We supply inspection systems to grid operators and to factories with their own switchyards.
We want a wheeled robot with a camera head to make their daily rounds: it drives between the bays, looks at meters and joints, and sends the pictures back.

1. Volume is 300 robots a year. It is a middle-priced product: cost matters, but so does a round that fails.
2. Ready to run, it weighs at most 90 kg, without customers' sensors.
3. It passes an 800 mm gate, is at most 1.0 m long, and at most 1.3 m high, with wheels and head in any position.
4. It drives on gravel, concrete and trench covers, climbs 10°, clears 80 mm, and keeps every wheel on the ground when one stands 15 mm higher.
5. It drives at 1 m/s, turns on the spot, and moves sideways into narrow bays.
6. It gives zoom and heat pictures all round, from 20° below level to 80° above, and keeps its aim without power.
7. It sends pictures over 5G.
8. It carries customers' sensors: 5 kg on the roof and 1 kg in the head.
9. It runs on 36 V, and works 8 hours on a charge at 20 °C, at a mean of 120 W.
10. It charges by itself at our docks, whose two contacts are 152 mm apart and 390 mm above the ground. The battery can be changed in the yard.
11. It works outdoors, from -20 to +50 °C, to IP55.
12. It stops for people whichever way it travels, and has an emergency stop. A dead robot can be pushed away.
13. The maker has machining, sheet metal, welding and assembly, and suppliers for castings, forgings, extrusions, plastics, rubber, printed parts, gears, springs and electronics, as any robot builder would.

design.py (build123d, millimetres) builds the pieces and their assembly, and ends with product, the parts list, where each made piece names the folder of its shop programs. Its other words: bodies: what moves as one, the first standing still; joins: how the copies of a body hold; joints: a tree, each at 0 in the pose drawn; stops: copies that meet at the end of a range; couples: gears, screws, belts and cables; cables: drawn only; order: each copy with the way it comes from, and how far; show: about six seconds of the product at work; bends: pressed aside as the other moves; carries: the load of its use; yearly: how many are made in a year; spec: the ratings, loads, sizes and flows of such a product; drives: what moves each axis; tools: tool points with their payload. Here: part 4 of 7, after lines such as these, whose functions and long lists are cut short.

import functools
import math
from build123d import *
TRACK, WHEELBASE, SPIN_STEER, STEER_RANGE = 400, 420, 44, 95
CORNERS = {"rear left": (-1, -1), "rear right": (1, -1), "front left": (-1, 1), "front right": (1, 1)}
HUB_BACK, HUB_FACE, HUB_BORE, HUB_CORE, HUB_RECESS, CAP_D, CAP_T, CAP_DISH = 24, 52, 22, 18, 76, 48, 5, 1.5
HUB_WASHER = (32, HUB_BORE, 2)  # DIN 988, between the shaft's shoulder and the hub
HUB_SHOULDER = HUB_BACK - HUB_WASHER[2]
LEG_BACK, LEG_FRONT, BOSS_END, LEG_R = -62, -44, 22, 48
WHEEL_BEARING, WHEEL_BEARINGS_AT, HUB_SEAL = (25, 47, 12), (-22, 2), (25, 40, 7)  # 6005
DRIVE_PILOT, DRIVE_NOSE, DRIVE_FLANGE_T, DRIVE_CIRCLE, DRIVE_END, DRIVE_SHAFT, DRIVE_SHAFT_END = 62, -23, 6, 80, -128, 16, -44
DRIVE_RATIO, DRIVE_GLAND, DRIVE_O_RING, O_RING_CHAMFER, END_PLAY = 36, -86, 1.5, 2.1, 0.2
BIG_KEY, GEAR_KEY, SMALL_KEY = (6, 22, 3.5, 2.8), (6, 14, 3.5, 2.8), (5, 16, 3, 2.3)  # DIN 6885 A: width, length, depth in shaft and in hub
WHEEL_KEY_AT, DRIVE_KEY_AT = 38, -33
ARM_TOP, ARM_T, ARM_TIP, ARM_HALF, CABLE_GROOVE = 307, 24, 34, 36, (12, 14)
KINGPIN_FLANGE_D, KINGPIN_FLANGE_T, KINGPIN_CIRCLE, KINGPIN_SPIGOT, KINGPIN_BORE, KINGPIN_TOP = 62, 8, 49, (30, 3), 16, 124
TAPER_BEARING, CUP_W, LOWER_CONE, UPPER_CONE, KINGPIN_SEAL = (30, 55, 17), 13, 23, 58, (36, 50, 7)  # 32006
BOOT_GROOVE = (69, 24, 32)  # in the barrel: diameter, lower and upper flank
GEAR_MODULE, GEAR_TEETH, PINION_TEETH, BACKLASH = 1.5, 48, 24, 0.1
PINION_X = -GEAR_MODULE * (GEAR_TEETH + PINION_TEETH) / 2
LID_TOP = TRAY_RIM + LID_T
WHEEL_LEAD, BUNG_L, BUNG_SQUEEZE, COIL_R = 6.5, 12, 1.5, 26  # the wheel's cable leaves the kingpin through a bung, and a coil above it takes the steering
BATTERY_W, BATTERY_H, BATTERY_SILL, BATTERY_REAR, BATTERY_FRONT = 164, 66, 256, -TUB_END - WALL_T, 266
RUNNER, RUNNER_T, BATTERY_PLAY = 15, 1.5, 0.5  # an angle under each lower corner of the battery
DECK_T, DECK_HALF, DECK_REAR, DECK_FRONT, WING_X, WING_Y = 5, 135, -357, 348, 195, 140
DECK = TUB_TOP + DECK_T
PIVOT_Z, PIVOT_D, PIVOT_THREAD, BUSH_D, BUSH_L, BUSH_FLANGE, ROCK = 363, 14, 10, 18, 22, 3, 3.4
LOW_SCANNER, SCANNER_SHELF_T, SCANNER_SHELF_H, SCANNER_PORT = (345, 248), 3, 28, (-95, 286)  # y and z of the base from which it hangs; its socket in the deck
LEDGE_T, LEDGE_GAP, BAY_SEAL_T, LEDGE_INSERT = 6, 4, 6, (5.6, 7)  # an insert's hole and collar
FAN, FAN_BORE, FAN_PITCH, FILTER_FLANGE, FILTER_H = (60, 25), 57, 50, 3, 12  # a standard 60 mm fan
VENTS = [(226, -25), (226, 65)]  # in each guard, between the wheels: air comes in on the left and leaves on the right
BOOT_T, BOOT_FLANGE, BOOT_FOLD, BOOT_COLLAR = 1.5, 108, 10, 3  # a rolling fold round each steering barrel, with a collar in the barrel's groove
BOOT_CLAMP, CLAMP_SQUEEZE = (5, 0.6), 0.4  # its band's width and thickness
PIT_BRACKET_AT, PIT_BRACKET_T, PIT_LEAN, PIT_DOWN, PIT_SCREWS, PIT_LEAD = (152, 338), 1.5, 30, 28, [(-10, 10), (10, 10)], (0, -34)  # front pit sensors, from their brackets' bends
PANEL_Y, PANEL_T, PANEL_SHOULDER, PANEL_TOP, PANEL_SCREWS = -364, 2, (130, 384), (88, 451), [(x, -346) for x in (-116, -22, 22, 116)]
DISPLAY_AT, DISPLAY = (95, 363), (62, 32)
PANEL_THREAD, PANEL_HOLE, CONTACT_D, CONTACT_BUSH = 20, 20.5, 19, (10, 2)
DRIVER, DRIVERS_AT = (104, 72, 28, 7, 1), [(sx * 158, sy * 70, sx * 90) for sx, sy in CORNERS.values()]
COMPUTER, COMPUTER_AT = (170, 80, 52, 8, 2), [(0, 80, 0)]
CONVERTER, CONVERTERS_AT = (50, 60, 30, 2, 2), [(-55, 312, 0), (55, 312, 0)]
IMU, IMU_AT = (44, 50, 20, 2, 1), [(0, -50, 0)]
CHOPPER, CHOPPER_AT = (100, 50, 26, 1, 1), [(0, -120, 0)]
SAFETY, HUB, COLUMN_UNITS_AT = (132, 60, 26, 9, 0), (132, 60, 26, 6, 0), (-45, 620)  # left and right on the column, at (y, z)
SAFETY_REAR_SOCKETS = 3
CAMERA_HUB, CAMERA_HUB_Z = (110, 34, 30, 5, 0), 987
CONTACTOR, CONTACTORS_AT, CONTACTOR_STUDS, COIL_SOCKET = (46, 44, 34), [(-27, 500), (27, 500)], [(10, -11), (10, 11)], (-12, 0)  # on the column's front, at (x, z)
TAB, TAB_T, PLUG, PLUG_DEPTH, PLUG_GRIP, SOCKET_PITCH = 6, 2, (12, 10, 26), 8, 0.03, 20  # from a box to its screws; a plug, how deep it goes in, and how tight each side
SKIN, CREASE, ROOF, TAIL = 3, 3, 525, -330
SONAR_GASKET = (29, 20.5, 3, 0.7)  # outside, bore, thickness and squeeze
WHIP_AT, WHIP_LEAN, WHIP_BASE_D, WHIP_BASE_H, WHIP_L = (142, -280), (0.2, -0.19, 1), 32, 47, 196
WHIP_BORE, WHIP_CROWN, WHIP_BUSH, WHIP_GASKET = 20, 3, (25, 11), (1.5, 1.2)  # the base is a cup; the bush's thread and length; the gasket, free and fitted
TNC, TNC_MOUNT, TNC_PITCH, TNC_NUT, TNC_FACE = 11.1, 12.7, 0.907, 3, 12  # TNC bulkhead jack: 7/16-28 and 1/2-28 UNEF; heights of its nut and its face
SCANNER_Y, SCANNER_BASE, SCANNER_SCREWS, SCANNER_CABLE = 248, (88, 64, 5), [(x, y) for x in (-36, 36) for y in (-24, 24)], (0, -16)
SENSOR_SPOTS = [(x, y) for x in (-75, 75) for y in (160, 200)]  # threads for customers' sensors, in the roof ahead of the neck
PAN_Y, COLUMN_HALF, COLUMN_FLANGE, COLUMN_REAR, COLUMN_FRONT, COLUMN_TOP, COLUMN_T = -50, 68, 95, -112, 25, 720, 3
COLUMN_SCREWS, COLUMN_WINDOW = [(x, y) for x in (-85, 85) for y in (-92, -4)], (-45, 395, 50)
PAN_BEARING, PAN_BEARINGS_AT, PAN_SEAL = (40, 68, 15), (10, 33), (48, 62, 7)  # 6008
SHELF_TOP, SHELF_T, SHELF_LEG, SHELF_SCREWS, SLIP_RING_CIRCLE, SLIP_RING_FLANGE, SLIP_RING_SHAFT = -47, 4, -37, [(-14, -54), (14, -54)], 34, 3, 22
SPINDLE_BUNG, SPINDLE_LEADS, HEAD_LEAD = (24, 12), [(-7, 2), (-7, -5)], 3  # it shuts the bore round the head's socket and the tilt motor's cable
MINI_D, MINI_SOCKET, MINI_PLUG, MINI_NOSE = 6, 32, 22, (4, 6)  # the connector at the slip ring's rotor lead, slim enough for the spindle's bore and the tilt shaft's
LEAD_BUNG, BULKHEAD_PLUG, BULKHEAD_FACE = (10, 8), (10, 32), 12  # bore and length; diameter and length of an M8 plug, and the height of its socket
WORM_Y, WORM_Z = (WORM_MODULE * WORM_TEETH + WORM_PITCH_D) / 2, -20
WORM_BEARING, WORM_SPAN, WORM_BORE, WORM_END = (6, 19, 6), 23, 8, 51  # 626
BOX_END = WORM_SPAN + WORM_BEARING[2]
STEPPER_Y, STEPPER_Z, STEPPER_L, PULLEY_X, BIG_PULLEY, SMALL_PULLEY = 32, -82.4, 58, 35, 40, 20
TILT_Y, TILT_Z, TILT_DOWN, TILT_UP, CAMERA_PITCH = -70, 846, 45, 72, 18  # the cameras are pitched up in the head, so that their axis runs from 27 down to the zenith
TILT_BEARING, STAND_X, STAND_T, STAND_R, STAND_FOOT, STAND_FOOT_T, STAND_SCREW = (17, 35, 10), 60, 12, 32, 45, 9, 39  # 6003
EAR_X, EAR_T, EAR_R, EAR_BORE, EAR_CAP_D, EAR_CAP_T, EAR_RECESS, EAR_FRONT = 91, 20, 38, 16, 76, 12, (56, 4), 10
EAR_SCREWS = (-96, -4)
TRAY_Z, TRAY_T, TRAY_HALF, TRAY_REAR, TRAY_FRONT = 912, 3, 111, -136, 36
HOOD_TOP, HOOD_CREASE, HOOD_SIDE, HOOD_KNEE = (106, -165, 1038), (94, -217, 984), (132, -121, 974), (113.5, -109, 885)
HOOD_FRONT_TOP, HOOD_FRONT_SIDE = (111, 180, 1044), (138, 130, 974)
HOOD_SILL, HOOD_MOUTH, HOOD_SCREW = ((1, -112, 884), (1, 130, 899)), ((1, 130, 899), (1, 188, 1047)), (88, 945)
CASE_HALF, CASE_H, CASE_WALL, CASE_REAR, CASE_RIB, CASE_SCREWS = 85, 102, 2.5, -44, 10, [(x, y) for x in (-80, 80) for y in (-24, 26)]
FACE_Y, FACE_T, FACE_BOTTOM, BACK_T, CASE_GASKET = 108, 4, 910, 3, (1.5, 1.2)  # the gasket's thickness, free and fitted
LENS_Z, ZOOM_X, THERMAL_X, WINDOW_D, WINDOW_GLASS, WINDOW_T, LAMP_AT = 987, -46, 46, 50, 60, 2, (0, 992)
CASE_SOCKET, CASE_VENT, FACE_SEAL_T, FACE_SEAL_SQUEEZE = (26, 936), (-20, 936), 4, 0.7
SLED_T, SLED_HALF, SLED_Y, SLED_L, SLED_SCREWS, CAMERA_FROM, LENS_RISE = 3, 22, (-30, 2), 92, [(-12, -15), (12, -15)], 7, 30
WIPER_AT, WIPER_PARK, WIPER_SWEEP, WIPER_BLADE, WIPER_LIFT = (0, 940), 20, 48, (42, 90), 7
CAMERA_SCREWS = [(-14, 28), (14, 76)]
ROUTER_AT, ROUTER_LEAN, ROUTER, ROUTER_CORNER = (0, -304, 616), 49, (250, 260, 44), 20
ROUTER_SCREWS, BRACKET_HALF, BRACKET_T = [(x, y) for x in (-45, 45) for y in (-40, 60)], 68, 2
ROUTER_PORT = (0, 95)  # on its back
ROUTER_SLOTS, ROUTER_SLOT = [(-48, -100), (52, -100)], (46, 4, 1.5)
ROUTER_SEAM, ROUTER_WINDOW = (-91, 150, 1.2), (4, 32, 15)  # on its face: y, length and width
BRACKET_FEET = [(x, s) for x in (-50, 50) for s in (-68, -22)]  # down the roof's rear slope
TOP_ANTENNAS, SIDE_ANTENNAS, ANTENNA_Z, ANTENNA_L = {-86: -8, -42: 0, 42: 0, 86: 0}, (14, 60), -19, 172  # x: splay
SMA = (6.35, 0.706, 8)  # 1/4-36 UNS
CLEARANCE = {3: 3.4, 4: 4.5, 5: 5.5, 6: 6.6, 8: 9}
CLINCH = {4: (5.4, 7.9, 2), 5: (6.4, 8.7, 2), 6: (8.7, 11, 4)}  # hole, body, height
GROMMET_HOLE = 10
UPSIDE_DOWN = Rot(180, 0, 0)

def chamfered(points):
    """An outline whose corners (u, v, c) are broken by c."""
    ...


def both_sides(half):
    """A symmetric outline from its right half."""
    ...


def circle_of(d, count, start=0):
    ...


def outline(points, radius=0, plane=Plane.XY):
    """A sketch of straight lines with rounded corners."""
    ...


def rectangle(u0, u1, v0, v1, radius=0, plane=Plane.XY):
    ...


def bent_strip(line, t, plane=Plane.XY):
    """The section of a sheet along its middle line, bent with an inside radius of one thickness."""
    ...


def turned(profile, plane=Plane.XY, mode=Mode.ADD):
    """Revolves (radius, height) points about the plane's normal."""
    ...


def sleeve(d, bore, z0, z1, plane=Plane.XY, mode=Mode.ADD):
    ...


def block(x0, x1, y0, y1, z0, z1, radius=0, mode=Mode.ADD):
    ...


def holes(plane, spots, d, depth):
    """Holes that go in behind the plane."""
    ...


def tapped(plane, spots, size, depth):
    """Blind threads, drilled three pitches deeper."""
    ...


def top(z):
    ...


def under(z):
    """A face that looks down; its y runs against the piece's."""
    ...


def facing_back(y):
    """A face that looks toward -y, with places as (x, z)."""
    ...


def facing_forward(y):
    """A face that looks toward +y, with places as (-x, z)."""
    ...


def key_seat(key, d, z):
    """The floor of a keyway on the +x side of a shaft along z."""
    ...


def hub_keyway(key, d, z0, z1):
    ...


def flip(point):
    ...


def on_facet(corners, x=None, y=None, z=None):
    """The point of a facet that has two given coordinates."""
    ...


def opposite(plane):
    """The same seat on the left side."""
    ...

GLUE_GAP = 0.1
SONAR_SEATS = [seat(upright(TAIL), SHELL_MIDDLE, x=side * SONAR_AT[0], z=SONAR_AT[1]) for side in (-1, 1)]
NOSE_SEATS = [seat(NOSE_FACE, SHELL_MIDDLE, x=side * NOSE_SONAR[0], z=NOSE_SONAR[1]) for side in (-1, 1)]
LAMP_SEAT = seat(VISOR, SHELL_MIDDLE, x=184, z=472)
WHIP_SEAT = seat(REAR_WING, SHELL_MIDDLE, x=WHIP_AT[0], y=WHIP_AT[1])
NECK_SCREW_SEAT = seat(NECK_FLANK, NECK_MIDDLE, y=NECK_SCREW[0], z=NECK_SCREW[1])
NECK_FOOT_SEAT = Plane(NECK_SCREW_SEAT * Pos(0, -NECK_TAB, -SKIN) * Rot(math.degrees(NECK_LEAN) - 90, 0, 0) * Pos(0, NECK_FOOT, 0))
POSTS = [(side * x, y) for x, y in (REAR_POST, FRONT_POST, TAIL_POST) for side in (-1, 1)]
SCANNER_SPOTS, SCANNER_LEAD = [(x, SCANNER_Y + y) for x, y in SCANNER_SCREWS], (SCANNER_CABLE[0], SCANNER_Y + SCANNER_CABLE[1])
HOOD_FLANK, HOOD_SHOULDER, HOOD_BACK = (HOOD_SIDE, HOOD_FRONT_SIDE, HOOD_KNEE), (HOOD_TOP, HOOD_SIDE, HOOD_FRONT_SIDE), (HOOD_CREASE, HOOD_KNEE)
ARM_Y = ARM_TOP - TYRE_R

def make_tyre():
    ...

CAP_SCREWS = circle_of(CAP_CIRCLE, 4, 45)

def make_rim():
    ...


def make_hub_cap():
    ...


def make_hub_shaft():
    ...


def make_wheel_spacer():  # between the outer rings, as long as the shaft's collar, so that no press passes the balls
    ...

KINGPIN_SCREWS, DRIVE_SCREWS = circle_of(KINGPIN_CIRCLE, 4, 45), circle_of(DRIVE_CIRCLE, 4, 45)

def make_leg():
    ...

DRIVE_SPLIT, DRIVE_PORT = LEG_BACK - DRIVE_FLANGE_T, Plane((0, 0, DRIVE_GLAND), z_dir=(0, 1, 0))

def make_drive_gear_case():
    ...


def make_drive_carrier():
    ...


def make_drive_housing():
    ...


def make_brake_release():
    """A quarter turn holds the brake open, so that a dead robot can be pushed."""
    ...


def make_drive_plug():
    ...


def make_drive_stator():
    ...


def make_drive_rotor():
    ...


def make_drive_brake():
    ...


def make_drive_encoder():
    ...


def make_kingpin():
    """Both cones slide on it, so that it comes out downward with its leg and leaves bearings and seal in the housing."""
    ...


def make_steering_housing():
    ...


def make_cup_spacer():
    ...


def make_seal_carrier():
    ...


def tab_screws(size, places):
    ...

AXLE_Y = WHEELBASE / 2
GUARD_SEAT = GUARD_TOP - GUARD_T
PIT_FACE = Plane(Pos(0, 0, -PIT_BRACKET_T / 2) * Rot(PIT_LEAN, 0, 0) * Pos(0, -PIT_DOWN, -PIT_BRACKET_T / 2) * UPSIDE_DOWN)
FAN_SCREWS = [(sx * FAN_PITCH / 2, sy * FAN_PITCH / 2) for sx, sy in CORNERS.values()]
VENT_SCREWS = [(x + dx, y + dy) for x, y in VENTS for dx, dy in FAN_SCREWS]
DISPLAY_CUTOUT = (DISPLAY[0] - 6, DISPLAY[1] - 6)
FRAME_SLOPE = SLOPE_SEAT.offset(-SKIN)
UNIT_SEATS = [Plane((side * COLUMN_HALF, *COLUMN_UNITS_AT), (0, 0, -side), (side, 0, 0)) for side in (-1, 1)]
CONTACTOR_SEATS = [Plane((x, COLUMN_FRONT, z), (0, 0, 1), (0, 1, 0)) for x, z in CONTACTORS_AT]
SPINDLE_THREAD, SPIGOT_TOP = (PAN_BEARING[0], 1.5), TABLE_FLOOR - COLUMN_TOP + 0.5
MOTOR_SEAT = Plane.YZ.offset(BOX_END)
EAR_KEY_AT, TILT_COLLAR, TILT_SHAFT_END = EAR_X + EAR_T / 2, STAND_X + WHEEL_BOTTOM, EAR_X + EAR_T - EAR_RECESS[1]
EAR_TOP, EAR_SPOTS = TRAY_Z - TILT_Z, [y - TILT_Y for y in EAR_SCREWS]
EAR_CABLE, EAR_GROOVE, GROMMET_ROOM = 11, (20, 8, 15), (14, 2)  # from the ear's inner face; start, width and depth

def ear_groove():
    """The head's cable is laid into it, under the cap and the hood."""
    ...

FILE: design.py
def make_ear(side):
    """X is forward and Z runs outward from its inner face, so that Y is up on the right and down on the left."""
    front, knee = EAR_FRONT - TILT_Y, EAR_TOP - 16
    lean = math.atan2(knee, front) - math.acos(EAR_R / math.hypot(front, knee))
    touch = (EAR_R * math.cos(lean), side * EAR_R * math.sin(lean))
    crown = Plane((0, side * EAR_TOP, 0), x_dir=(1, 0, 0), z_dir=(0, side, 0))
    with BuildPart() as body:
        with BuildSketch():
            with BuildLine():
                Polyline(touch, (front, side * knee), (front, side * EAR_TOP), (-EAR_R, side * EAR_TOP), (-EAR_R, 0))
                ThreePointArc((-EAR_R, 0), (0, -side * EAR_R), touch)
            make_face()
        extrude(amount=EAR_T, dir=(0, 0, 1))
        holes(top(EAR_T), [(0, 0)], EAR_BORE, EAR_T)
        holes(top(EAR_T), [(0, 0)], *EAR_RECESS)
        tapped(crown, [(y, -side * EAR_T / 2) for y in EAR_SPOTS], 5, 11)
        if side > 0:  # the way of the head's cable
            extrude(ear_groove(), -EAR_GROOVE[2], mode=Mode.SUBTRACT)
            holes(crown, [(0, -EAR_CABLE)], *GROMMET_ROOM)
        else:
            hub_keyway(SMALL_KEY, EAR_BORE, 0, EAR_T)
    return body.part


def make_right_ear():
    return make_ear(1)


def make_left_ear():
    return make_ear(-1)


def make_ear_cap():
    r, spigot = EAR_CAP_D / 2, EAR_RECESS[0] / 2 + 0.045
    with BuildPart() as cap:
        turned([(spigot - 2, 0.3 - EAR_RECESS[1]), (spigot, 0.3 - EAR_RECESS[1], 0.4), (spigot, 0), (r, 0), (r, EAR_CAP_T, 3), (0, EAR_CAP_T), (0, EAR_CAP_T - 3), (spigot - 2, EAR_CAP_T - 3)])
    return cap.part


TRAY_SCREWS = [(side * (EAR_X + EAR_T / 2), y) for side in (-1, 1) for y in EAR_SCREWS]
HOOD_SCREWS = [(side * HOOD_SCREW[0], HOOD_SCREW[1]) for side in (-1, 1)]
TRAY_CABLE = (EAR_X + EAR_CABLE, TILT_Y)


def make_camera_tray():
    t = TRAY_T
    rear, floor = TRAY_REAR + t / 2, TRAY_Z + t / 2
    with BuildPart() as tray:
        extrude(bent_strip([(rear, HOOD_SCREW[1] + 9), (rear, floor), (TRAY_FRONT, floor)], t, Plane.YZ), TRAY_HALF + 2, both=True)
        extrude(outline(both_sides([(100, TRAY_REAR), (100, TRAY_REAR + 10), (TRAY_HALF + 2, TRAY_REAR + 26), (TRAY_HALF + 2, TRAY_FRONT)]), plane=top(TRAY_Z)), 60, mode=Mode.INTERSECT)
        holes(top(TRAY_Z + t), TRAY_SCREWS, CLEARANCE[5], t)
        holes(top(TRAY_Z + t), CASE_SCREWS, CLEARANCE[4], t)
        holes(top(TRAY_Z + t), [TRAY_CABLE], GROMMET_HOLE, t)
        block(TRAY_CABLE[0], TRAY_HALF + 2, TILT_Y - 2, TILT_Y + 2, TRAY_Z, TRAY_Z + t, mode=Mode.SUBTRACT)  # the cable slips in from the side
        holes(facing_back(TRAY_REAR), HOOD_SCREWS, CLINCH[4][0], t)
        block(-68, 68, CASE_REAR + 6, TRAY_FRONT - 16, TRAY_Z, TRAY_Z + t, 8, Mode.SUBTRACT)  # clears the sleds' screws
        with BuildSketch(top(TRAY_Z)):  # vents, which also drain the hood
            with Locations((0, TRAY_REAR + 24)), GridLocations(12, 1, 13, 1):
                SlotOverall(22, 4, rotation=90)
        extrude(amount=t, mode=Mode.SUBTRACT)
    return tray.part


# The camera case is an extruded tube with six ribs for its screws, shut by two plates on gaskets
CASE_BOTTOM, CASE_FRONT, BACK_Y = TRAY_Z + TRAY_T, FACE_Y - CASE_GASKET[1], CASE_REAR - CASE_GASKET[1]
CASE_TOP, CASE_FLOOR = CASE_BOTTOM + CASE_H, CASE_BOTTOM + CASE_WALL

CASE_PORTS = [(side * (CASE_HALF - CASE_RIB / 2), z) for side in (-1, 0, 1) for z in (CASE_BOTTOM + CASE_RIB / 2, CASE_TOP - CASE_RIB / 2)]
SLED_SPOTS = [(x + dx, y) for x in (ZOOM_X, THERMAL_X) for dx, y in SLED_SCREWS]
CAMERA_SEAT = Plane(Pos(0, SLED_Y[1], CASE_FLOOR + SLED_T) * Rot(CAMERA_PITCH, 0, 0) * Pos(0, CAMERA_FROM, 0))
CAMERA_HUB_SEAT = Plane((0, BACK_Y, CAMERA_HUB_Z), (1, 0, 0), (0, 1, 0))
CAMERA_HUB_TABS = tab_screws(CAMERA_HUB, [(0, 0, 0)])


def case_section(wall):
    """Across the case, as (x, z)."""
    rib, side = CASE_RIB, CASE_HALF - CASE_RIB
    low = [(rib / 2, CASE_BOTTOM + rib), (rib / 2, CASE_BOTTOM + wall), (side, CASE_BOTTOM + wall), (side, CASE_BOTTOM + rib), (CASE_HALF - wall, CASE_BOTTOM + rib)]
    with BuildSketch() as section:
        add(rectangle(-CASE_HALF, CASE_HALF, CASE_BOTTOM, CASE_TOP, 4))
        add(outline(both_sides([*low, *[(x, CASE_BOTTOM + CASE_TOP - z) for x, z in low[::-1]]]), 1.5), mode=Mode.SUBTRACT)
    return section.sketch


def make_camera_case():
    with BuildPart() as case:
        extrude(facing_back(CASE_FRONT) * case_section(CASE_WALL), CASE_FRONT - CASE_REAR)
        tapped(facing_forward(CASE_FRONT), CASE_PORTS, 4, 9)
        tapped(facing_back(CASE_REAR), CASE_PORTS, 4, 9)
        tapped(under(CASE_BOTTOM), [(x, -y) for x, y in CASE_SCREWS], 4, 6.2)
        for side in (-1, 1):  # for customers' sensors, between case and hood; blind in the ribs, so that the case stays tight
            tapped(Plane((side * CASE_HALF, 0, 0), (0, side, 0), (side, 0, 0)), [(side * y, z) for y in (40, 70) for z in (CASE_BOTTOM + CASE_RIB / 2, CASE_TOP - CASE_RIB / 2)], 4, 5)
        holes(top(CASE_FLOOR), SLED_SPOTS, CLEARANCE[4], CASE_WALL)
    return case.part


def make_case_gasket():
    with BuildPart() as gasket:
        extrude(case_section(4), CASE_GASKET[0])
        holes(top(CASE_GASKET[0]), CASE_PORTS, CLEARANCE[4], CASE_GASKET[0])
    return gasket.part


def make_back_plate():
    face = facing_back(BACK_Y - BACK_T)
    with BuildPart() as plate:
        extrude(rectangle(-CASE_HALF, CASE_HALF, CASE_BOTTOM + 0.3, CASE_TOP, 4, facing_back(BACK_Y)), BACK_T)
        holes(face, CASE_PORTS, CLEARANCE[4], BACK_T)
        holes(face, [CASE_SOCKET, CASE_VENT], 12.2, BACK_T)
        holes(CAMERA_HUB_SEAT, CAMERA_HUB_TABS, 4, BACK_T)
    return plate.part


def make_camera_sled():
    t = SLED_T
    knee = (SLED_Y[1] + t / 2 * math.tan(math.radians(CAMERA_PITCH / 2)), CASE_FLOOR + t / 2)
    tip = CAMERA_SEAT.from_local_coords((0, SLED_L - CAMERA_FROM, -t / 2))
    with BuildPart() as sled:
        extrude(bent_strip([(SLED_Y[0], knee[1]), knee, (tip.Y, tip.Z)], t, Plane.YZ), SLED_HALF, both=True)
        holes(top(CASE_FLOOR + t), SLED_SCREWS, CLINCH[4][0], t)
        holes(CAMERA_SEAT, CAMERA_SCREWS, CLEARANCE[3], t)
    return sled.part


def hood_inside(grown, bottom):
    """The hood's section at the face plate, as (x, z)."""
    roof = on_facet((HOOD_TOP, HOOD_FRONT_TOP), x=0, y=FACE_Y)[2] + grown
    corners = [on_facet(facet, y=FACE_Y, z=z) for facet, z in ((HOOD_FLANK, bottom), (HOOD_FLANK, HOOD_SIDE[2]), (HOOD_SHOULDER, roof))]
    return both_sides([(x + grown, z) for x, _, z in corners])


def make_face_plate():
    """The windows are bonded in flush, so that no water stands on them and the wiper passes."""
    outside, lenses = facing_forward(FACE_Y + FACE_T), [(-x, LENS_Z) for x in (ZOOM_X, THERMAL_X)]
    with BuildPart() as face:
        extrude(outline(hood_inside(-0.6, FACE_BOTTOM), 3, facing_back(FACE_Y)), -FACE_T)
        holes(outside, lenses, WINDOW_D, FACE_T)
        holes(outside, lenses, WINDOW_GLASS + 0.2, WINDOW_T)
        holes(outside, [LAMP_AT], PANEL_HOLE, FACE_T)
        holes(outside, [WIPER_AT], 8.2, FACE_T)
        holes(outside, CASE_PORTS, CLEARANCE[4], FACE_T)
    return face.part


def make_face_seal():
    """Stuck behind the face plate's edge; it keeps the rain out of the raised hood, and steadies its mouth."""
    with BuildPart() as seal:
        extrude(outline(hood_inside(FACE_SEAL_SQUEEZE, FACE_BOTTOM), plane=facing_back(FACE_Y)), FACE_SEAL_T)
        extrude(outline(hood_inside(-8, FACE_BOTTOM - 5), plane=facing_back(FACE_Y)), FACE_SEAL_T, mode=Mode.SUBTRACT)
    return seal.part


# ======== Antenna base: a cup on the whip's axis, with the jack in its crown; its foot is mitred to the roof
WHIP_AXIS = Vector(WHIP_LEAN).normalized()
WHIP_MITRE = WHIP_AXIS.get_angle(WHIP_SEAT.z_dir)
WHIP_FOOT = Plane.XY.rotated((0, WHIP_MITRE, 0))


def whip_base_blank():
    r, bore, hole, ceiling = WHIP_BASE_D / 2, WHIP_BORE / 2, TNC_MOUNT / 2 + 0.05, WHIP_BASE_H - WHIP_CROWN
    with BuildPart() as blank:
        turned([(bore, -3), (r, -3), (r, WHIP_BASE_H, 2), (hole, WHIP_BASE_H), (hole, ceiling), (bore, ceiling)])
    return blank.part


def make_whip_base():
    with BuildPart() as base:
        add(whip_base_blank())
        split(bisect_by=WHIP_FOOT)
        tapped(Plane(WHIP_FOOT.origin, WHIP_FOOT.x_dir, -WHIP_FOOT.z_dir), [(0, 0)], WHIP_BUSH[0], WHIP_BUSH[1] - 1.5)
    return base.part

# ======== Standard parts, simply modelled
CAP_HEADS, BUTTON_HEADS, HEX_KEYS = {3: 5.5, 4: 7, 5: 8.5, 6: 10}, {4: 7.6, 5: 9.5, 6: 10.5, 8: 14}, {3: 2, 4: 2.5, 5: 3, 6: 4, 8: 5}


def hexagon(flats, z0, z1, mode=Mode.ADD):
    extrude(outline(circle_of(flats / math.cos(math.pi / 6), 6), plane=top(z0)), z1 - z0, mode=mode)


@functools.cache
def make_cap_screw(size, length):  # ISO 4762
    with BuildPart() as screw:
        turned([(0, -length), (size / 2, -length, 0.12 * size), (size / 2, 0), (CAP_HEADS[size] / 2, 0), (CAP_HEADS[size] / 2, size, 0.08 * size), (0, size)])
        hexagon(size - 1 if size > 3 else 2.5, 0.45 * size, size, Mode.SUBTRACT)
    return screw.part


@functools.cache
def make_button_screw(size, length):  # ISO 7380
    r, h = BUTTON_HEADS[size] / 2, 0.55 * size
    with BuildPart() as screw:
        turned([(0, -length), (size / 2, -length, 0.1 * size), (size / 2, 0), (r, 0), (r, 0.15 * h), (0.9 * r, 0.4 * h), (0.68 * r, 0.78 * h), (0.44 * r, h), (0, h)])
        hexagon(HEX_KEYS[size], 0.4 * h, h, Mode.SUBTRACT)
    return screw.part


@functools.cache
def make_countersunk_screw(size, length):  # ISO 10642
    with BuildPart() as screw:
        turned([(0, -length), (size / 2, -length, 0.1 * size), (size / 2, -0.62 * size), (1.12 * size, 0), (0, 0)])
        hexagon(HEX_KEYS[size], -0.44 * size, 0, Mode.SUBTRACT)
    return screw.part


@functools.cache
def make_set_screw(size, length):  # ISO 4026
    with BuildPart() as screw:
        turned([(0, -length), (size / 2, -length, 0.12 * size), (size / 2, 0), (0, 0)])
        hexagon(size / 2, -0.39 * length, 0, Mode.SUBTRACT)
    return screw.part


def make_tapping_screw():  # ST 2.2 x 6.5
    with BuildPart() as screw:
        turned([(0, -6.5), (0.2, -6.5), (1.1, -4.7), (1.1, 0), (2.1, 0), (2.1, 1.05), (1.4, 1.8), (0, 1.8)])
    return screw.part


@functools.cache
def make_nut(size, flats, height, collar=0):
    corner = flats / 2 / math.cos(math.pi / 6)
    with BuildPart() as nut:
        turned([(size / 2, 0), (flats / 2, 0), (corner + 0.1, corner - flats / 2), (corner + 0.1, height - corner + flats / 2), (flats / 2, height), (size / 2, height)])
        hexagon(flats, 0, height, Mode.INTERSECT)
        if collar:
            turned([(size / 2, height), (0.47 * flats, height), (0.4 * flats, height + collar), (size / 2, height + collar)])
    return nut.part


@functools.cache
def make_ring(d, bore, height):
    """A washer, a sleeve, a standoff, a dowel or a window."""
    with BuildPart() as ring:
        sleeve(d, bore, 0, height)
    return ring.part


def make_inner_ring(bearing):
    bore, d, width = bearing
    with BuildPart() as ring:
        turned([(bore / 2, 0, 0.3), (0.34 * bore + 0.16 * d, 0), (0.34 * bore + 0.16 * d, width), (bore / 2, width, 0.3)])
    return ring.part


def make_outer_ring(bearing):
    bore, d, width = bearing
    with BuildPart() as ring:
        turned([(0.33 * bore + 0.17 * d, 0), (d / 2, 0, 0.3), (d / 2, width, 0.3), (0.33 * bore + 0.17 * d, width)])
    return ring.part


def make_bearing_cone():
    bore, _, width = TAPER_BEARING
    with BuildPart() as cone:
        turned([(bore / 2, 0, 0.7), (22, 0), (22, 3), (25, 4), (22.4, width), (bore / 2, width, 0.3)])
    return cone.part


def make_bearing_cup():
    _, d, width = TAPER_BEARING
    with BuildPart() as cup:
        turned([(25.05, width - CUP_W), (d / 2, width - CUP_W, 0.3), (d / 2, width, 0.5), (22.45, width)])
    return cup.part


def make_lip_seal(size):
    bore, r, width = size[0] / 2, size[1] / 2, size[2]
    with BuildPart() as seal:
        turned([(bore + 1, 0), (r, 0, 0.4), (r, width), (r - 1.5, width), (r - 1.5, 1.5), (bore + 2.5, 1.5), (bore + 2.5, width - 1), (bore + 0.6, width - 1), (bore, width - 2.5)])
    return seal.part


@functools.cache
def make_key(key):
    with BuildPart() as bar:
        with BuildSketch():
            SlotOverall(key[1] - 0.1, key[0])
        extrude(amount=key[0])
    return bar.part


def make_locknut(size, d, height):  # KM, DIN 981
    with BuildPart() as nut:
        turned([(size / 2, 0), (d / 2 - 3, 0), (d / 2, 2), (d / 2, height), (size / 2, height)])
        with PolarLocations(d / 2, 4), Locations((0, 0, height / 2)):
            Box(4, 5, height, mode=Mode.SUBTRACT)
    return nut.part


@functools.cache
def make_clinch_nut(size):
    shank, body, height = CLINCH[size]
    with BuildPart() as nut:
        turned([(size / 2, -0.9), (shank / 2, -0.9), (shank / 2, 0), (body / 2, 0), (body / 2, height), (size / 2, height)])
    return nut.part


@functools.cache
def make_gland(size, flats, height):
    r = 0.56 * flats
    with BuildPart() as gland:
        turned([(size / 4, -8), (size / 2, -8), (size / 2, 0), (0.4 * flats, 0), (0.4 * flats, 5.5), (r, 5.5), (r, height - 5), (0.4 * flats, height), (size / 4, height)])
        hexagon(flats, 0, 3.5)
        holes(top(height), [(0, 0)], size / 2, height)
    return gland.part


def make_grommet(hole, wall):
    r, bore, lip = hole / 2, hole / 2 - 1.8, 1.5
    with BuildPart() as grommet:
        turned([(bore, -wall - lip, 0.5), (r + lip, -wall - lip, 0.8), (r + lip, -wall), (r, -wall), (r, 0), (r + lip, 0), (r + lip, lip, 0.8), (bore, lip, 0.5)])
    return grommet.part


def make_o_ring(bore, cord):
    with BuildPart() as ring:
        Torus((bore + cord) / 2, cord / 2)
    return ring.part


def make_breather():
    with BuildPart() as breather:
        turned([(0, -9), (6, -9, 0.7), (6, 0), (7.5, 0), (7.5, 7, 1.5), (0, 7)])
        hexagon(16, 0, 3)
    return breather.part


# ======== Bought units, by their outsides
def sockets(size, rear=0):
    """The mouths of a unit's sockets: on its top, or in its side and then in the side opposite."""
    length, width, height, columns, rows = size
    pitch = min(SOCKET_PITCH, (length - TAB) / columns)
    xs = [(k - (columns - 1) / 2) * pitch for k in range(columns)]
    on_top = [Plane((x, width / 2 - 24 - 18 * row, height)) for row in range(rows) for x in xs]
    return on_top or [Plane((x, side * width / 2, height / 2), (1, 0, 0), (0, side, 0)) for side, some in ((1, xs), (-1, xs[:rear])) for x in some]


def plug_section(plane, grip=0):
    """One corner is broken, as its key."""
    x, y = PLUG[0] / 2 + grip, PLUG[1] / 2 + grip
    return outline(chamfered([(-x, -y), (x, -y), (x, y, 2), (-x, y)]), plane=plane)


def tabbed_box(size):
    length, width, height = size[:3]
    block(-length / 2, length / 2, -width / 2, width / 2, 0, height, 2)
    block(-length / 2 - 2 * TAB, length / 2 + 2 * TAB, -10, 10, 0, TAB_T, 3)
    holes(top(TAB_T), tab_screws(size, [(0, 0, 0)]), CLEARANCE[4], TAB_T)


def make_box_unit(size, fins=0, rear=0):
    """A housed unit with a tab at each end."""
    length, width, height, _, rows = size
    with BuildPart() as unit:
        tabbed_box(size)
        for k in range(fins):
            y = 3 + 6 * k - width / 2
            block(-length / 2, length / 2, y, y + 3, height - 5, height, mode=Mode.SUBTRACT)
        for mouth in sockets(size, rear):
            extrude(plug_section(mouth), -PLUG_DEPTH, mode=Mode.SUBTRACT)
    return unit.part


def make_plug():
    with BuildPart() as plug:
        extrude(plug_section(top(-PLUG_DEPTH), PLUG_GRIP), PLUG[2])
    return plug.part


COIL_MOUTH, STUD_L = Plane((*COIL_SOCKET, CONTACTOR[2])), 10


def make_contactor():
    with BuildPart() as contactor:
        tabbed_box(CONTACTOR)
        extrude(plug_section(COIL_MOUTH), -PLUG_DEPTH, mode=Mode.SUBTRACT)
        for x, y in CONTACTOR_STUDS:  # with their nuts
            turned([(0, 0), (4.5, 0), (4.5, 6), (2.5, 6), (2.5, STUD_L), (0, STUD_L)], Plane((x, y, CONTACTOR[2])))
    return contactor.part


def panel_device(face, depth, thread=PANEL_THREAD):
    """A round head, given from its rim to its middle, on a threaded barrel."""
    with BuildPart() as device:
        turned([(0, -depth), (thread / 2, -depth, 0.7), (thread / 2, 0), *face])
    return device.part


def make_power_button():
    return panel_device([(14, 0), (14, 3, 1), (10, 3), (10, 2), (9.5, 2), (9.5, 4, 0.8), (0, 4)], 24)


def make_socket():
    return panel_device([(13, 0), (13, 3), (11, 3), (11, 12, 0.8), (8, 12), (8, 2), (0, 2)], 20)


def make_bulkhead_socket():  # M8 to IEC 61076-2-104, on an M12 barrel
    with BuildPart() as socket:
        add(panel_device([(4, 0), (4, BULKHEAD_FACE, 0.5), (0, BULKHEAD_FACE)], 10, 12))
        hexagon(16, 0, 4)
    return socket.part


def make_bulkhead_plug():  # its origin is on the socket's face
    d, length = BULKHEAD_PLUG
    with BuildPart() as plug:
        turned([(4, -7), (d / 2, -7), (d / 2, 12), (3, length - 7), (0, length - 7), (0, 0), (4, 0)])
    return plug.part


def make_mini_socket():  # its origin is at its mouth
    with BuildPart() as socket:
        turned([(0, -MINI_SOCKET), (MINI_D / 2, -MINI_SOCKET, 0.8), (MINI_D / 2, 0), (0, 0)])
        holes(top(0), [(0, 0)], *MINI_NOSE)
    return socket.part


def make_mini_plug():
    nose, depth = MINI_NOSE[0] / 2 + PLUG_GRIP / 2, MINI_NOSE[1]
    with BuildPart() as plug:
        turned([(0, -depth), (nose, -depth, 0.3), (nose, 0), (MINI_D / 2, 0), (MINI_D / 2, MINI_PLUG - 8), (2, MINI_PLUG), (0, MINI_PLUG)])
    return plug.part


def make_ledge_insert():  # closed at its top, with its collar below the origin
    hole, collar = LEDGE_INSERT
    with BuildPart() as insert:
        turned([(0, -LEDGE_GAP), (collar / 2, -LEDGE_GAP), (collar / 2, 0), (hole / 2, 0), (hole / 2, LEDGE_T, 0.3), (0, LEDGE_T)])
        holes(under(-LEDGE_GAP), [(0, 0)], 4, 8)
    return insert.part


def make_boot_clamp():  # drawn as tightened, into the boot's collar
    (width, t), bore = BOOT_CLAMP, BOOT_GROOVE[0] + 2 * (BOOT_COLLAR - CLAMP_SQUEEZE)
    with BuildPart() as clamp:
        sleeve(bore + 2 * t, bore, -width / 2, width / 2)
        block(bore / 2 + t / 2, bore / 2 + 5, -7, 7, -width / 2, width / 2, 1)  # its screw's housing
    return clamp.part


def make_fan():  # its rotor is drawn as one with its frame
    half, height = FAN[0] / 2, FAN[1]
    with BuildPart() as fan:
        block(-half, half, -half, half, 0, height, 4)
        sleeve(FAN_BORE, 28, 0, height, mode=Mode.SUBTRACT)
        with PolarLocations(21, 7), Locations((0, 0, height / 2)):
            Box(16, 12, 1, rotation=(50, 0, 0))
        holes(top(height), FAN_SCREWS, CLEARANCE[4], height)
    return fan.part


def make_vent_filter():  # the mat behind its louvres is left out
    half = FAN[0] / 2
    with BuildPart() as vent:
        block(-half, half, -half, half, 0, FILTER_FLANGE, 4)
        turned([(0, 0), (half - 0.3, 0), (half - 0.3, FILTER_H, 1), (0, FILTER_H)])
        sleeve(FAN_BORE - 1, 0, 0, FILTER_H - 2, mode=Mode.SUBTRACT)
        with BuildSketch(top(FILTER_H)):
            with GridLocations(6, 1, 9, 1):
                Rectangle(4, FAN_BORE)
            Circle(half - 3, mode=Mode.INTERSECT)
        extrude(amount=-2, mode=Mode.SUBTRACT)
        holes(top(FILTER_FLANGE), FAN_SCREWS, CLEARANCE[4], FILTER_FLANGE)
    return vent.part


def make_sonar():
    return panel_device([(15, 0), (15, 2, 0.8), (9, 2), (9, 1.2), (0, 1.2)], 22)


def make_spot_lamp():
    return panel_device([(14, 0), (14, 8, 1), (11, 8), (5, 3), (0, 3)], 22)


def make_reset_switch():
    """Its key hangs in it."""
    with BuildPart() as switch:
        add(panel_device([(7.5, 0), (7.5, 6, 1), (0, 6)], 22, 12))
        block(-2.5, 2.5, -24, 3, 6, 9, 1.5)
    return switch.part


def make_wiper_motor():  # Z is out of the face plate
    with BuildPart() as motor:
        turned([(0, -40), (11, -40, 1), (11, -FACE_T), (4, -FACE_T), (4, WIPER_LIFT - 1, 0.6), (2.05, WIPER_LIFT - 1), (2.05, -14), (0, -14)])
    return motor.part


def make_wiper_arm():
    with BuildPart() as arm:
        sleeve(10, 0, WIPER_LIFT, WIPER_LIFT + 4)
        block(0, WIPER_BLADE[1], -1.5, 1.5, WIPER_LIFT, WIPER_LIFT + 2)
        holes(top(WIPER_LIFT + 4), [(0, 0)], 3.96, 4)
    return arm.part


def make_wiper_blade():  # drawn a little into the glass
    with BuildPart() as blade:
        extrude(outline([(-0.3, -0.3), (0.3, -0.3), (1.5, WIPER_LIFT), (-1.5, WIPER_LIFT)], plane=Plane.YZ.offset(WIPER_BLADE[0])), WIPER_BLADE[1] - WIPER_BLADE[0])
    return blade.part


def make_satellite_antenna():
    return panel_device([(19, 0), (19, 8), (16, 18), (10, 25), (4, 28), (0, 28)], 11, 12)


def make_stop_button():
    return panel_device([(20, 0), (20, 6, 1), (12, 8), (12, 14), (8, 14), (8, 2), (0, 2)], 26, 22)


def make_stop_mushroom():
    with BuildPart() as mushroom:
        turned([(0, 7), (8, 7), (8, 19), (17, 19), (17, 25), (13, 29), (0, 31)])
    return mushroom.part


def make_display():
    with BuildPart() as display:
        block(-DISPLAY[0] / 2, DISPLAY[0] / 2, -DISPLAY[1] / 2, DISPLAY[1] / 2, 0, 2.5, 1.5)
        block(-DISPLAY_CUTOUT[0] / 2, DISPLAY_CUTOUT[0] / 2, -DISPLAY_CUTOUT[1] / 2, DISPLAY_CUTOUT[1] / 2, -16, 0)
        block(-25, 25, -11, 11, 2, 2.5, mode=Mode.SUBTRACT)
    return display.part


def make_pit_sensor():
    with BuildPart() as sensor:
        block(-29, 29, -9, 9, 0, 7, 3)
        block(-25, 25, -5.5, 5.5, 6, 7, 2, Mode.SUBTRACT)
        sleeve(8, 0, -11, 0)
    return sensor.part


def make_contact_edge(size):  # the ends of those on the corners run fore and aft
    length, depth, screw, mitre = size
    with BuildPart() as edge:
        extrude(outline([(-12, 0), (12, 0), (9, depth), (-9, depth)], 3, Plane.YZ), length, both=True)
        for side in (-1, 1):
            split(bisect_by=Plane((side * length / 2, 0, 0), z_dir=(side, 0, -side * math.tan(math.radians(mitre)))), keep=Keep.BOTTOM)
        holes(under(0), [(-screw, 0), (screw, 0)], 5, 9)
    return edge.part


def make_led_strip():
    with BuildPart() as strip:
        block(-31, 35, -3.5, 3.5, 0, 1.6)
    return strip.part


def make_scanner():
    length, width, t = SCANNER_BASE
    with BuildPart() as scanner:
        block(-length / 2, length / 2, -width / 2, width / 2, 0, t, 7)
        turned([(0, t), (31, t), (31, 44), (28, 46), (25, 70), (28, 72), (28, 80, 2), (0, 80)])
        holes(top(t), SCANNER_SCREWS, CLEARANCE[5], t)
    return scanner.part


def make_camera(half, rear, lens_r):  # its origin is on the sled, under the lens's axis and 88 behind its seat
    rise = LENS_RISE
    with BuildPart() as camera:
        block(-half, half, rear, 88, 0, 2 * rise, 3)
        turned([(0, 0), (lens_r, 0), (lens_r, 15, 1), (lens_r - 3, 15), (0, 11)], facing_forward(88).shift_origin((0, 88, rise)))
        holes(under(0), [(x, -y) for x, y in CAMERA_SCREWS], 3, 7)
    return camera.part


def antenna_seats():
    """On the router: four on its top edge, bent up from its face, and two on each side."""
    width, length, _ = ROUTER
    upright = [Plane((x, length / 2, ANTENNA_Z), (math.sin(math.radians(splay)), 0, math.cos(math.radians(splay))), (0, 1, 0)) for x, splay in TOP_ANTENNAS.items()]
    level = [Plane((side * width / 2, y, ANTENNA_Z), (0, 0, 1), (side, 0, 0)) for side in (-1, 1) for y in SIDE_ANTENNAS]
    return upright, level


def make_router():
    width, length, height = ROUTER
    section = lambda inset, z: outline(chamfered([(sx * (width / 2 - inset), sy * (length / 2 - inset), ROUTER_CORNER - 0.6 * inset) for sx, sy in ((-1, -1), (1, -1), (1, 1), (-1, 1))]), 6, top(z))
    with BuildPart() as router:
        loft([section(12, -height), section(0, -28), section(0, -4), section(4, 0)], ruled=True)
        loft([section(14, 0), section(24, 3)], ruled=True)
        with BuildSketch(top(3)), Locations(*ROUTER_SLOTS):
            SlotOverall(*ROUTER_SLOT[:2])
        extrude(amount=-ROUTER_SLOT[2], mode=Mode.SUBTRACT)
        for y, long, wide in (ROUTER_SEAM, ROUTER_WINDOW):
            block(-long / 2, long / 2, y - wide / 2, y + wide / 2, 2, 3, 0.5, Mode.SUBTRACT)
        for place in (seat for seats in antenna_seats() for seat in seats):
            sleeve(SMA[0], 0, 0, SMA[2], place)
        for side in (-1, 1):  # capped ports
            for y in (-30, -62, -94):
                turned([(0, -8), (8, -8), (8, 9, 1.5), (0, 9)], Plane((side * width / 2, y, -22), z_dir=(side, 0, 0)))
        turned([(0, -8), (9, -8), (9, 7, 1.5), (0, 7)], Plane((70, -length / 2, -19), z_dir=(0, -1, 0)))
        turned([(0, -height - 8), (8, -height - 8, 1.5), (8, -height), (0, -height)], Plane((*ROUTER_PORT, 0)))
        holes(under(-height), [(x, -y) for x, y in ROUTER_SCREWS], 5, 10)
    return router.part


def make_blade_antenna(bent):
    knuckle = Plane((0, 0, 26), (0, 0, -1), (1, 0, 0)) if bent else top(26)
    with BuildPart() as antenna:
        turned([(SMA[0] / 2, 0), (6.5, 0, 0.8), (6.5, 16), (5, 17), (5, 26), (0, 26), (0, SMA[2] + 1), (SMA[0] / 2, SMA[2] + 1)])
        with Locations((0, 0, 26)):
            Cylinder(6.5, 13, rotation=(90, 0, 0))
        loft([rectangle(-t, t, -w, w, r, knuckle.offset(z)) for z, t, w, r in ((2, 5, 6, 4), (14, 6, 10.5, 4), (ANTENNA_L - (34 if bent else 26), 4.5, 10.5, 3))], ruled=True)
    return antenna.part


def make_whip():
    """Its foot is a TNC plug; its origin is on the jack's face."""
    foot = TNC_NUT + 1 - TNC_FACE
    with BuildPart() as whip:
        turned([(0, -4), (0.65, -4), (0.65, 0), (TNC / 2, 0), (TNC / 2, foot), (8, foot), (8, foot + 56), (3.2, foot + WHIP_L, 1), (0, foot + WHIP_L)])
    return whip.part


JACK_TAIL = 22


def make_whip_jack():  # its origin is on the base's crown, and its shoulder's O-ring lies under that
    with BuildPart() as jack:
        turned([(0, -JACK_TAIL), (2.5, -JACK_TAIL), (2.5, -14), (5, -14), (5, -WHIP_CROWN), (TNC_MOUNT / 2, -WHIP_CROWN), (TNC_MOUNT / 2, TNC_NUT + 0.5), (TNC / 2, TNC_NUT + 0.5), (TNC / 2, TNC_FACE, 0.5),
                (4.1, TNC_FACE), (4.1, TNC_FACE - 5), (2.4, TNC_FACE - 5), (2.4, TNC_FACE), (0.65, TNC_FACE), (0.65, TNC_FACE - 5), (0, TNC_FACE - 5)])
        hexagon(16, -WHIP_CROWN - 3, -WHIP_CROWN)
    return jack.part


def make_whip_bush():  # it draws the base onto its gasket from inside the shell, and lets the jack and its lead through
    d, length = WHIP_BUSH
    with BuildPart() as bush:
        turned([(0, -length), (d / 2, -length, 0.8), (d / 2, 0), (0, 0)])
        hexagon(30, 0, 3)
        holes(top(3), [(0, 0)], WHIP_BORE + 1, length + 3)
    return bush.part

# ======== Where things are
def copies(piece, places):
    return [place * piece for place in places]


def each(frames, *inside):
    """The same places within each frame."""
    return [frame * place for frame in frames for place in inside]


def on(plane, spots=((0, 0),), lift=0):
    return [plane.location * Pos(x, y, lift) for x, y in spots]


def behind(plane, depth, spots=((0, 0),)):
    """On the far side of a wall, turned over."""
    return [place * UPSIDE_DOWN for place in on(plane, spots, -depth)]


def on_all(planes):
    return [plane.location for plane in planes]


def behind_all(planes, depth):
    return [place for plane in planes for place in behind(plane, depth)]


def laid_out(places):
    return [Pos(x, y, DECK) * Rot(0, 0, turn) for x, y, turn in places]


STEERED = [sx * sy * SPIN_STEER for sx, sy in CORNERS.values()]
HOUSINGS = [Pos(sx * TRACK / 2, sy * AXLE_Y, ARM_TOP) * Rot(0, 0, 90 - 90 * sx) for sx, sy in CORNERS.values()]
KINGPINS = [housing * Rot(0, 0, turn) for housing, turn in zip(HOUSINGS, STEERED)]
PINIONS = [housing * Pos(PINION_X, 0, 0) * Rot(0, 0, 180 / PINION_TEETH - turn * GEAR_TEETH / PINION_TEETH) for housing, turn in zip(HOUSINGS, STEERED)]
AXLES = each(KINGPINS, Plane((0, 0, -ARM_Y), (0, 1, 0), (1, 0, 0)).location)
BEAMS = [Pos(0, side * AXLE_Y, 0) for side in (-1, 1)]
TAPERS = each(HOUSINGS, Pos(0, 0, LOWER_CONE), Pos(0, 0, UPPER_CONE + TAPER_BEARING[2]) * UPSIDE_DOWN)
WHEEL_BEARINGS = each(AXLES, *[Pos(0, 0, z) for z in WHEEL_BEARINGS_AT])
PIVOT = Pos(0, AXLE_Y, PIVOT_Z)
PANEL = facing_back(PANEL_Y)
WHIP_SEATS = [opposite(WHIP_SEAT), WHIP_SEAT]
WHIP_FEET = [Plane(turn(tuple(WHIP_SEAT.offset(WHIP_GASKET[1]).origin)), turn(tuple(WHIP_SEAT.z_dir - WHIP_AXIS * WHIP_SEAT.z_dir.dot(WHIP_AXIS))), turn(tuple(WHIP_AXIS))).location for turn in (flip, tuple)]
WHIP_CROWNS = each(WHIP_FEET, Pos(0, 0, WHIP_BASE_H))
NECK_FEET, NECK_SCREW_SEATS = [opposite(NECK_FOOT_SEAT), NECK_FOOT_SEAT], [opposite(NECK_SCREW_SEAT), NECK_SCREW_SEAT]
TOP_SEATS, SIDE_SEATS = antenna_seats()
SONARS = each(on_all([*SONAR_SEATS, *NOSE_SEATS]), Pos(0, 0, -SONAR_GASKET[3]))
LAMPS = [place.offset(1.5 * GLUE_GAP).location for place in (opposite(LAMP_SEAT), LAMP_SEAT)]

PAN = Pos(0, PAN_Y, COLUMN_TOP)
STANDS = [Plane((side * STAND_X, TILT_Y, TILT_Z), (0, -side, 0), (side, 0, 0)).location for side in (-1, 1)]
EARS = [Plane((side * EAR_X, TILT_Y, TILT_Z), (0, 1, 0), (side, 0, 0)).location for side in (-1, 1)]
TILT_SHAFT = Plane((0, TILT_Y, TILT_Z), (0, 1, 0), (-1, 0, 0)).location
WORM_DRIVES = [PAN, STANDS[0]]
WORMS = each(WORM_DRIVES, Plane((0, WORM_Y, WORM_Z), (0, -1, 0), (1, 0, 0)).location)
STEPPERS = each(WORM_DRIVES, *on(MOTOR_SEAT, [(STEPPER_Y, STEPPER_Z)]))
BIG_PULLEYS, SMALL_PULLEYS = each(WORMS, Pos(0, 0, PULLEY_X)), each(STEPPERS, Pos(0, 0, PULLEY_X - BOX_END))
WORM_BEARINGS = each(WORMS, Pos(0, 0, -BOX_END), Pos(0, 0, WORM_SPAN))
PAN_BEARINGS = [PAN * Pos(0, 0, z) for z in PAN_BEARINGS_AT]
ENCODERS = [*each(HOUSINGS, Pos(0, 0, LID_TOP) * Rot(0, 0, 90)), PAN * Pos(0, 0, SHELF_TOP), STANDS[1] * UPSIDE_DOWN]
SLIP_RING = PAN * Pos(0, 0, SHELF_TOP - SHELF_T)
ROOF_SCREWS = [*on(top(ROOF), POSTS), *on(FRAME_SLOPE, BRACKET_FEET), *on(top(ROOF), SCANNER_SPOTS), *on(top(ROOF), SENSOR_SPOTS)]
WINDOW_SEATS = [Plane((side * COLUMN_HALF, *COLUMN_WINDOW[:2]), z_dir=(side, 0, 0)) for side in (-1, 1)]
FACE, BACK_FACE = facing_forward(FACE_Y + FACE_T), facing_back(BACK_Y - BACK_T)
SPOT_LAMP = on(FACE, [LAMP_AT], -SONAR_GASKET[3])[0]
BULKHEADS = [*behind(top(DECK), DECK_T, [SCANNER_PORT]), *on(BACK_FACE, [CASE_SOCKET])]
MINI_MOUTH = PAN * Pos(*SPINDLE_LEADS[0], SPIGOT_TOP - SPINDLE_BUNG[1] + MINI_SOCKET)
SLEDS = [Pos(x, 0, 0) for x in (ZOOM_X, THERMAL_X)]
CAMERAS = each(SLEDS, CAMERA_SEAT.location)
WIPER = on(FACE, [WIPER_AT])[0] * Rot(0, 0, WIPER_PARK)
RUNNERS = [Plane((side * (BATTERY_W / 2 + BATTERY_PLAY + RUNNER_T), 0, BATTERY_SILL - RUNNER_T), (-side, 0, 0), (0, side, 0)).location for side in (-1, 1)]
PIT_BRACKETS = [Pos(side * PIT_BRACKET_AT[0], PIT_BRACKET_AT[1], GUARD_SEAT) for side in (-1, 1)]
FRONT_PITS = each(PIT_BRACKETS, PIT_FACE.location)
both_ways = lambda z, t: [Pos(0, 0, z + t) * Rot(0, 180, 0), Pos(0, 0, z)]  # a flat piece of the right side, and the same turned over for the left
left_and_right = lambda spots: [(side * x, y) for side in (-1, 1) for x, y in spots]
FANS, FAN_BOLTS = left_and_right(VENTS)[:len(VENTS)], left_and_right(VENT_SCREWS)[:len(VENT_SCREWS)]
mouths = lambda frame, size, rear=0: each([frame], *on_all(sockets(size, rear)))
DRIVER_MOUTHS = [mouths(frame, DRIVER)[::sx * sy] for frame, (sx, sy) in zip(laid_out(DRIVERS_AT), CORNERS.values())]  # counted toward the corner

COMPUTER_MOUTHS, IMU_MOUTHS, CHOPPER_MOUTHS, MOUTHS_24, MOUTHS_12 = map(mouths, laid_out([*COMPUTER_AT, *IMU_AT, *CHOPPER_AT, *CONVERTERS_AT]), (COMPUTER, IMU, CHOPPER, CONVERTER, CONVERTER))
SAFETY_MOUTHS, HUB_MOUTHS = mouths(UNIT_SEATS[0].location, SAFETY), mouths(UNIT_SEATS[1].location, HUB)[::-1]  # counted upward
SAFETY_REAR_MOUTHS = mouths(UNIT_SEATS[0].location, SAFETY, SAFETY_REAR_SOCKETS)[-SAFETY_REAR_SOCKETS:]
COIL_MOUTHS, HEAD_MOUTHS = each(on_all(CONTACTOR_SEATS), COIL_MOUTH.location), mouths(CAMERA_HUB_SEAT.location, CAMERA_HUB)
PLUGGED = [  # the sockets in use, unit by unit
    *[(f"Motor driver-{k + 1}", some) for k, some in enumerate(DRIVER_MOUTHS)], ("Computer-1", COMPUTER_MOUTHS[:3] + COMPUTER_MOUTHS[6:]), ("Navigation unit-1", IMU_MOUTHS), ("Brake chopper-1", CHOPPER_MOUTHS),
    ("Converter 24 V-1", MOUTHS_24), ("Converter 12 V-1", MOUTHS_12[2:]), ("Safety controller-1", SAFETY_MOUTHS[:4] + SAFETY_MOUTHS[6:]), ("Safety controller-1", SAFETY_REAR_MOUTHS), ("Ethernet hub-1", HUB_MOUTHS[:4]),
    ("Contactor-1", COIL_MOUTHS[:1]), ("Contactor-2", COIL_MOUTHS[1:]), ("Camera hub-1", HEAD_MOUTHS),
    ("Computer-1", COMPUTER_MOUTHS[3:6]), ("Safety controller-1", SAFETY_MOUTHS[4:6]), ("Ethernet hub-1", HUB_MOUTHS[4:])]  # the last three take the shell's leads
HERE = Location()

if __name__ == "__main__":
    assembly = Compound(children=[
        # Wheels and their drives
        *copies(make_tyre(), AXLES),  # Tyre
        *copies(make_rim(), AXLES),  # Rim
        *copies(make_hub_cap(), each(AXLES, Pos(0, 0, HUB_FACE))),  # Hub cap
        *copies(make_button_screw(8, 20), each(AXLES, Pos(0, 0, HUB_FACE + CAP_T - CAP_DISH))),  # Hub screw, thread lock
        *copies(make_countersunk_screw(3, 12), each(AXLES, *on(top(HUB_FACE + CAP_T - CAP_DISH), CAP_SCREWS))),  # Cap screw, thread lock
        *copies(make_hub_shaft(), AXLES),  # Hub shaft
        *copies(make_ring(*HUB_WASHER), each(AXLES, Pos(0, 0, HUB_SHOULDER))),  # Hub washer
        *copies(make_key(BIG_KEY), each(AXLES, key_seat(BIG_KEY, HUB_BORE, WHEEL_KEY_AT).location)),  # Wheel key
        *copies(make_key(SMALL_KEY), [*each(AXLES, key_seat(SMALL_KEY, DRIVE_SHAFT, DRIVE_KEY_AT).location), TILT_SHAFT * key_seat(SMALL_KEY, EAR_BORE, EAR_KEY_AT).location]),  # Drive key
        *copies(make_inner_ring(WHEEL_BEARING), WHEEL_BEARINGS),  # Wheel bearing inner ring
        *copies(make_outer_ring(WHEEL_BEARING), WHEEL_BEARINGS),  # Wheel bearing outer ring
        *copies(make_wheel_spacer(), AXLES),  # Wheel spacer
        *copies(make_lip_seal(HUB_SEAL), each(AXLES, Pos(0, 0, BOSS_END - 0.8) * UPSIDE_DOWN)),  # Hub seal
        *copies(make_leg(), AXLES),  # Leg
        *copies(make_o_ring(DRIVE_PILOT, DRIVE_O_RING), each(AXLES, Pos(0, 0, LEG_BACK + 0.4 * DRIVE_O_RING))),  # Drive O-ring
        *copies(make_drive_gear_case(), AXLES),  # Wheel reducer case
        *copies(make_drive_carrier(), AXLES),  # Wheel reducer carrier
        *copies(make_drive_housing(), AXLES),  # Wheel motor housing
        *copies(make_drive_stator(), AXLES),  # Wheel motor stator
        *copies(make_drive_rotor(), AXLES),  # Wheel motor rotor
        *copies(make_drive_brake(), AXLES),  # Wheel brake
        *copies(make_drive_encoder(), AXLES),  # Wheel encoder
        *copies(make_brake_release(), AXLES),  # Brake release
        *copies(make_drive_plug(), each(AXLES, DRIVE_PORT.location)),  # Wheel plug
        *copies(make_cap_screw(5, 16), each(AXLES, *on(under(DRIVE_SPLIT), DRIVE_SCREWS))),  # Drive screw, thread lock
        # Steering
        *copies(make_kingpin(), KINGPINS),  # Kingpin
        *copies(make_button_screw(6, 20), each(KINGPINS, *on(top(KINGPIN_FLANGE_T), KINGPIN_SCREWS))),  # Kingpin screw, thread lock
        *copies(make_ring(KINGPIN_BORE + BUNG_SQUEEZE, WHEEL_LEAD, BUNG_L), each(KINGPINS, Pos(0, 0, KINGPIN_TOP - BUNG_L))),  # Kingpin bung
        *copies(make_steering_housing(), HOUSINGS),  # Steering housing
        *copies(make_bearing_cone(), TAPERS),  # Kingpin bearing cone
        *copies(make_bearing_cup(), TAPERS),  # Kingpin bearing cup
        *copies(make_cup_spacer(), HOUSINGS),  # Cup spacer
        *copies(make_seal_carrier(), HOUSINGS),  # Seal carrier
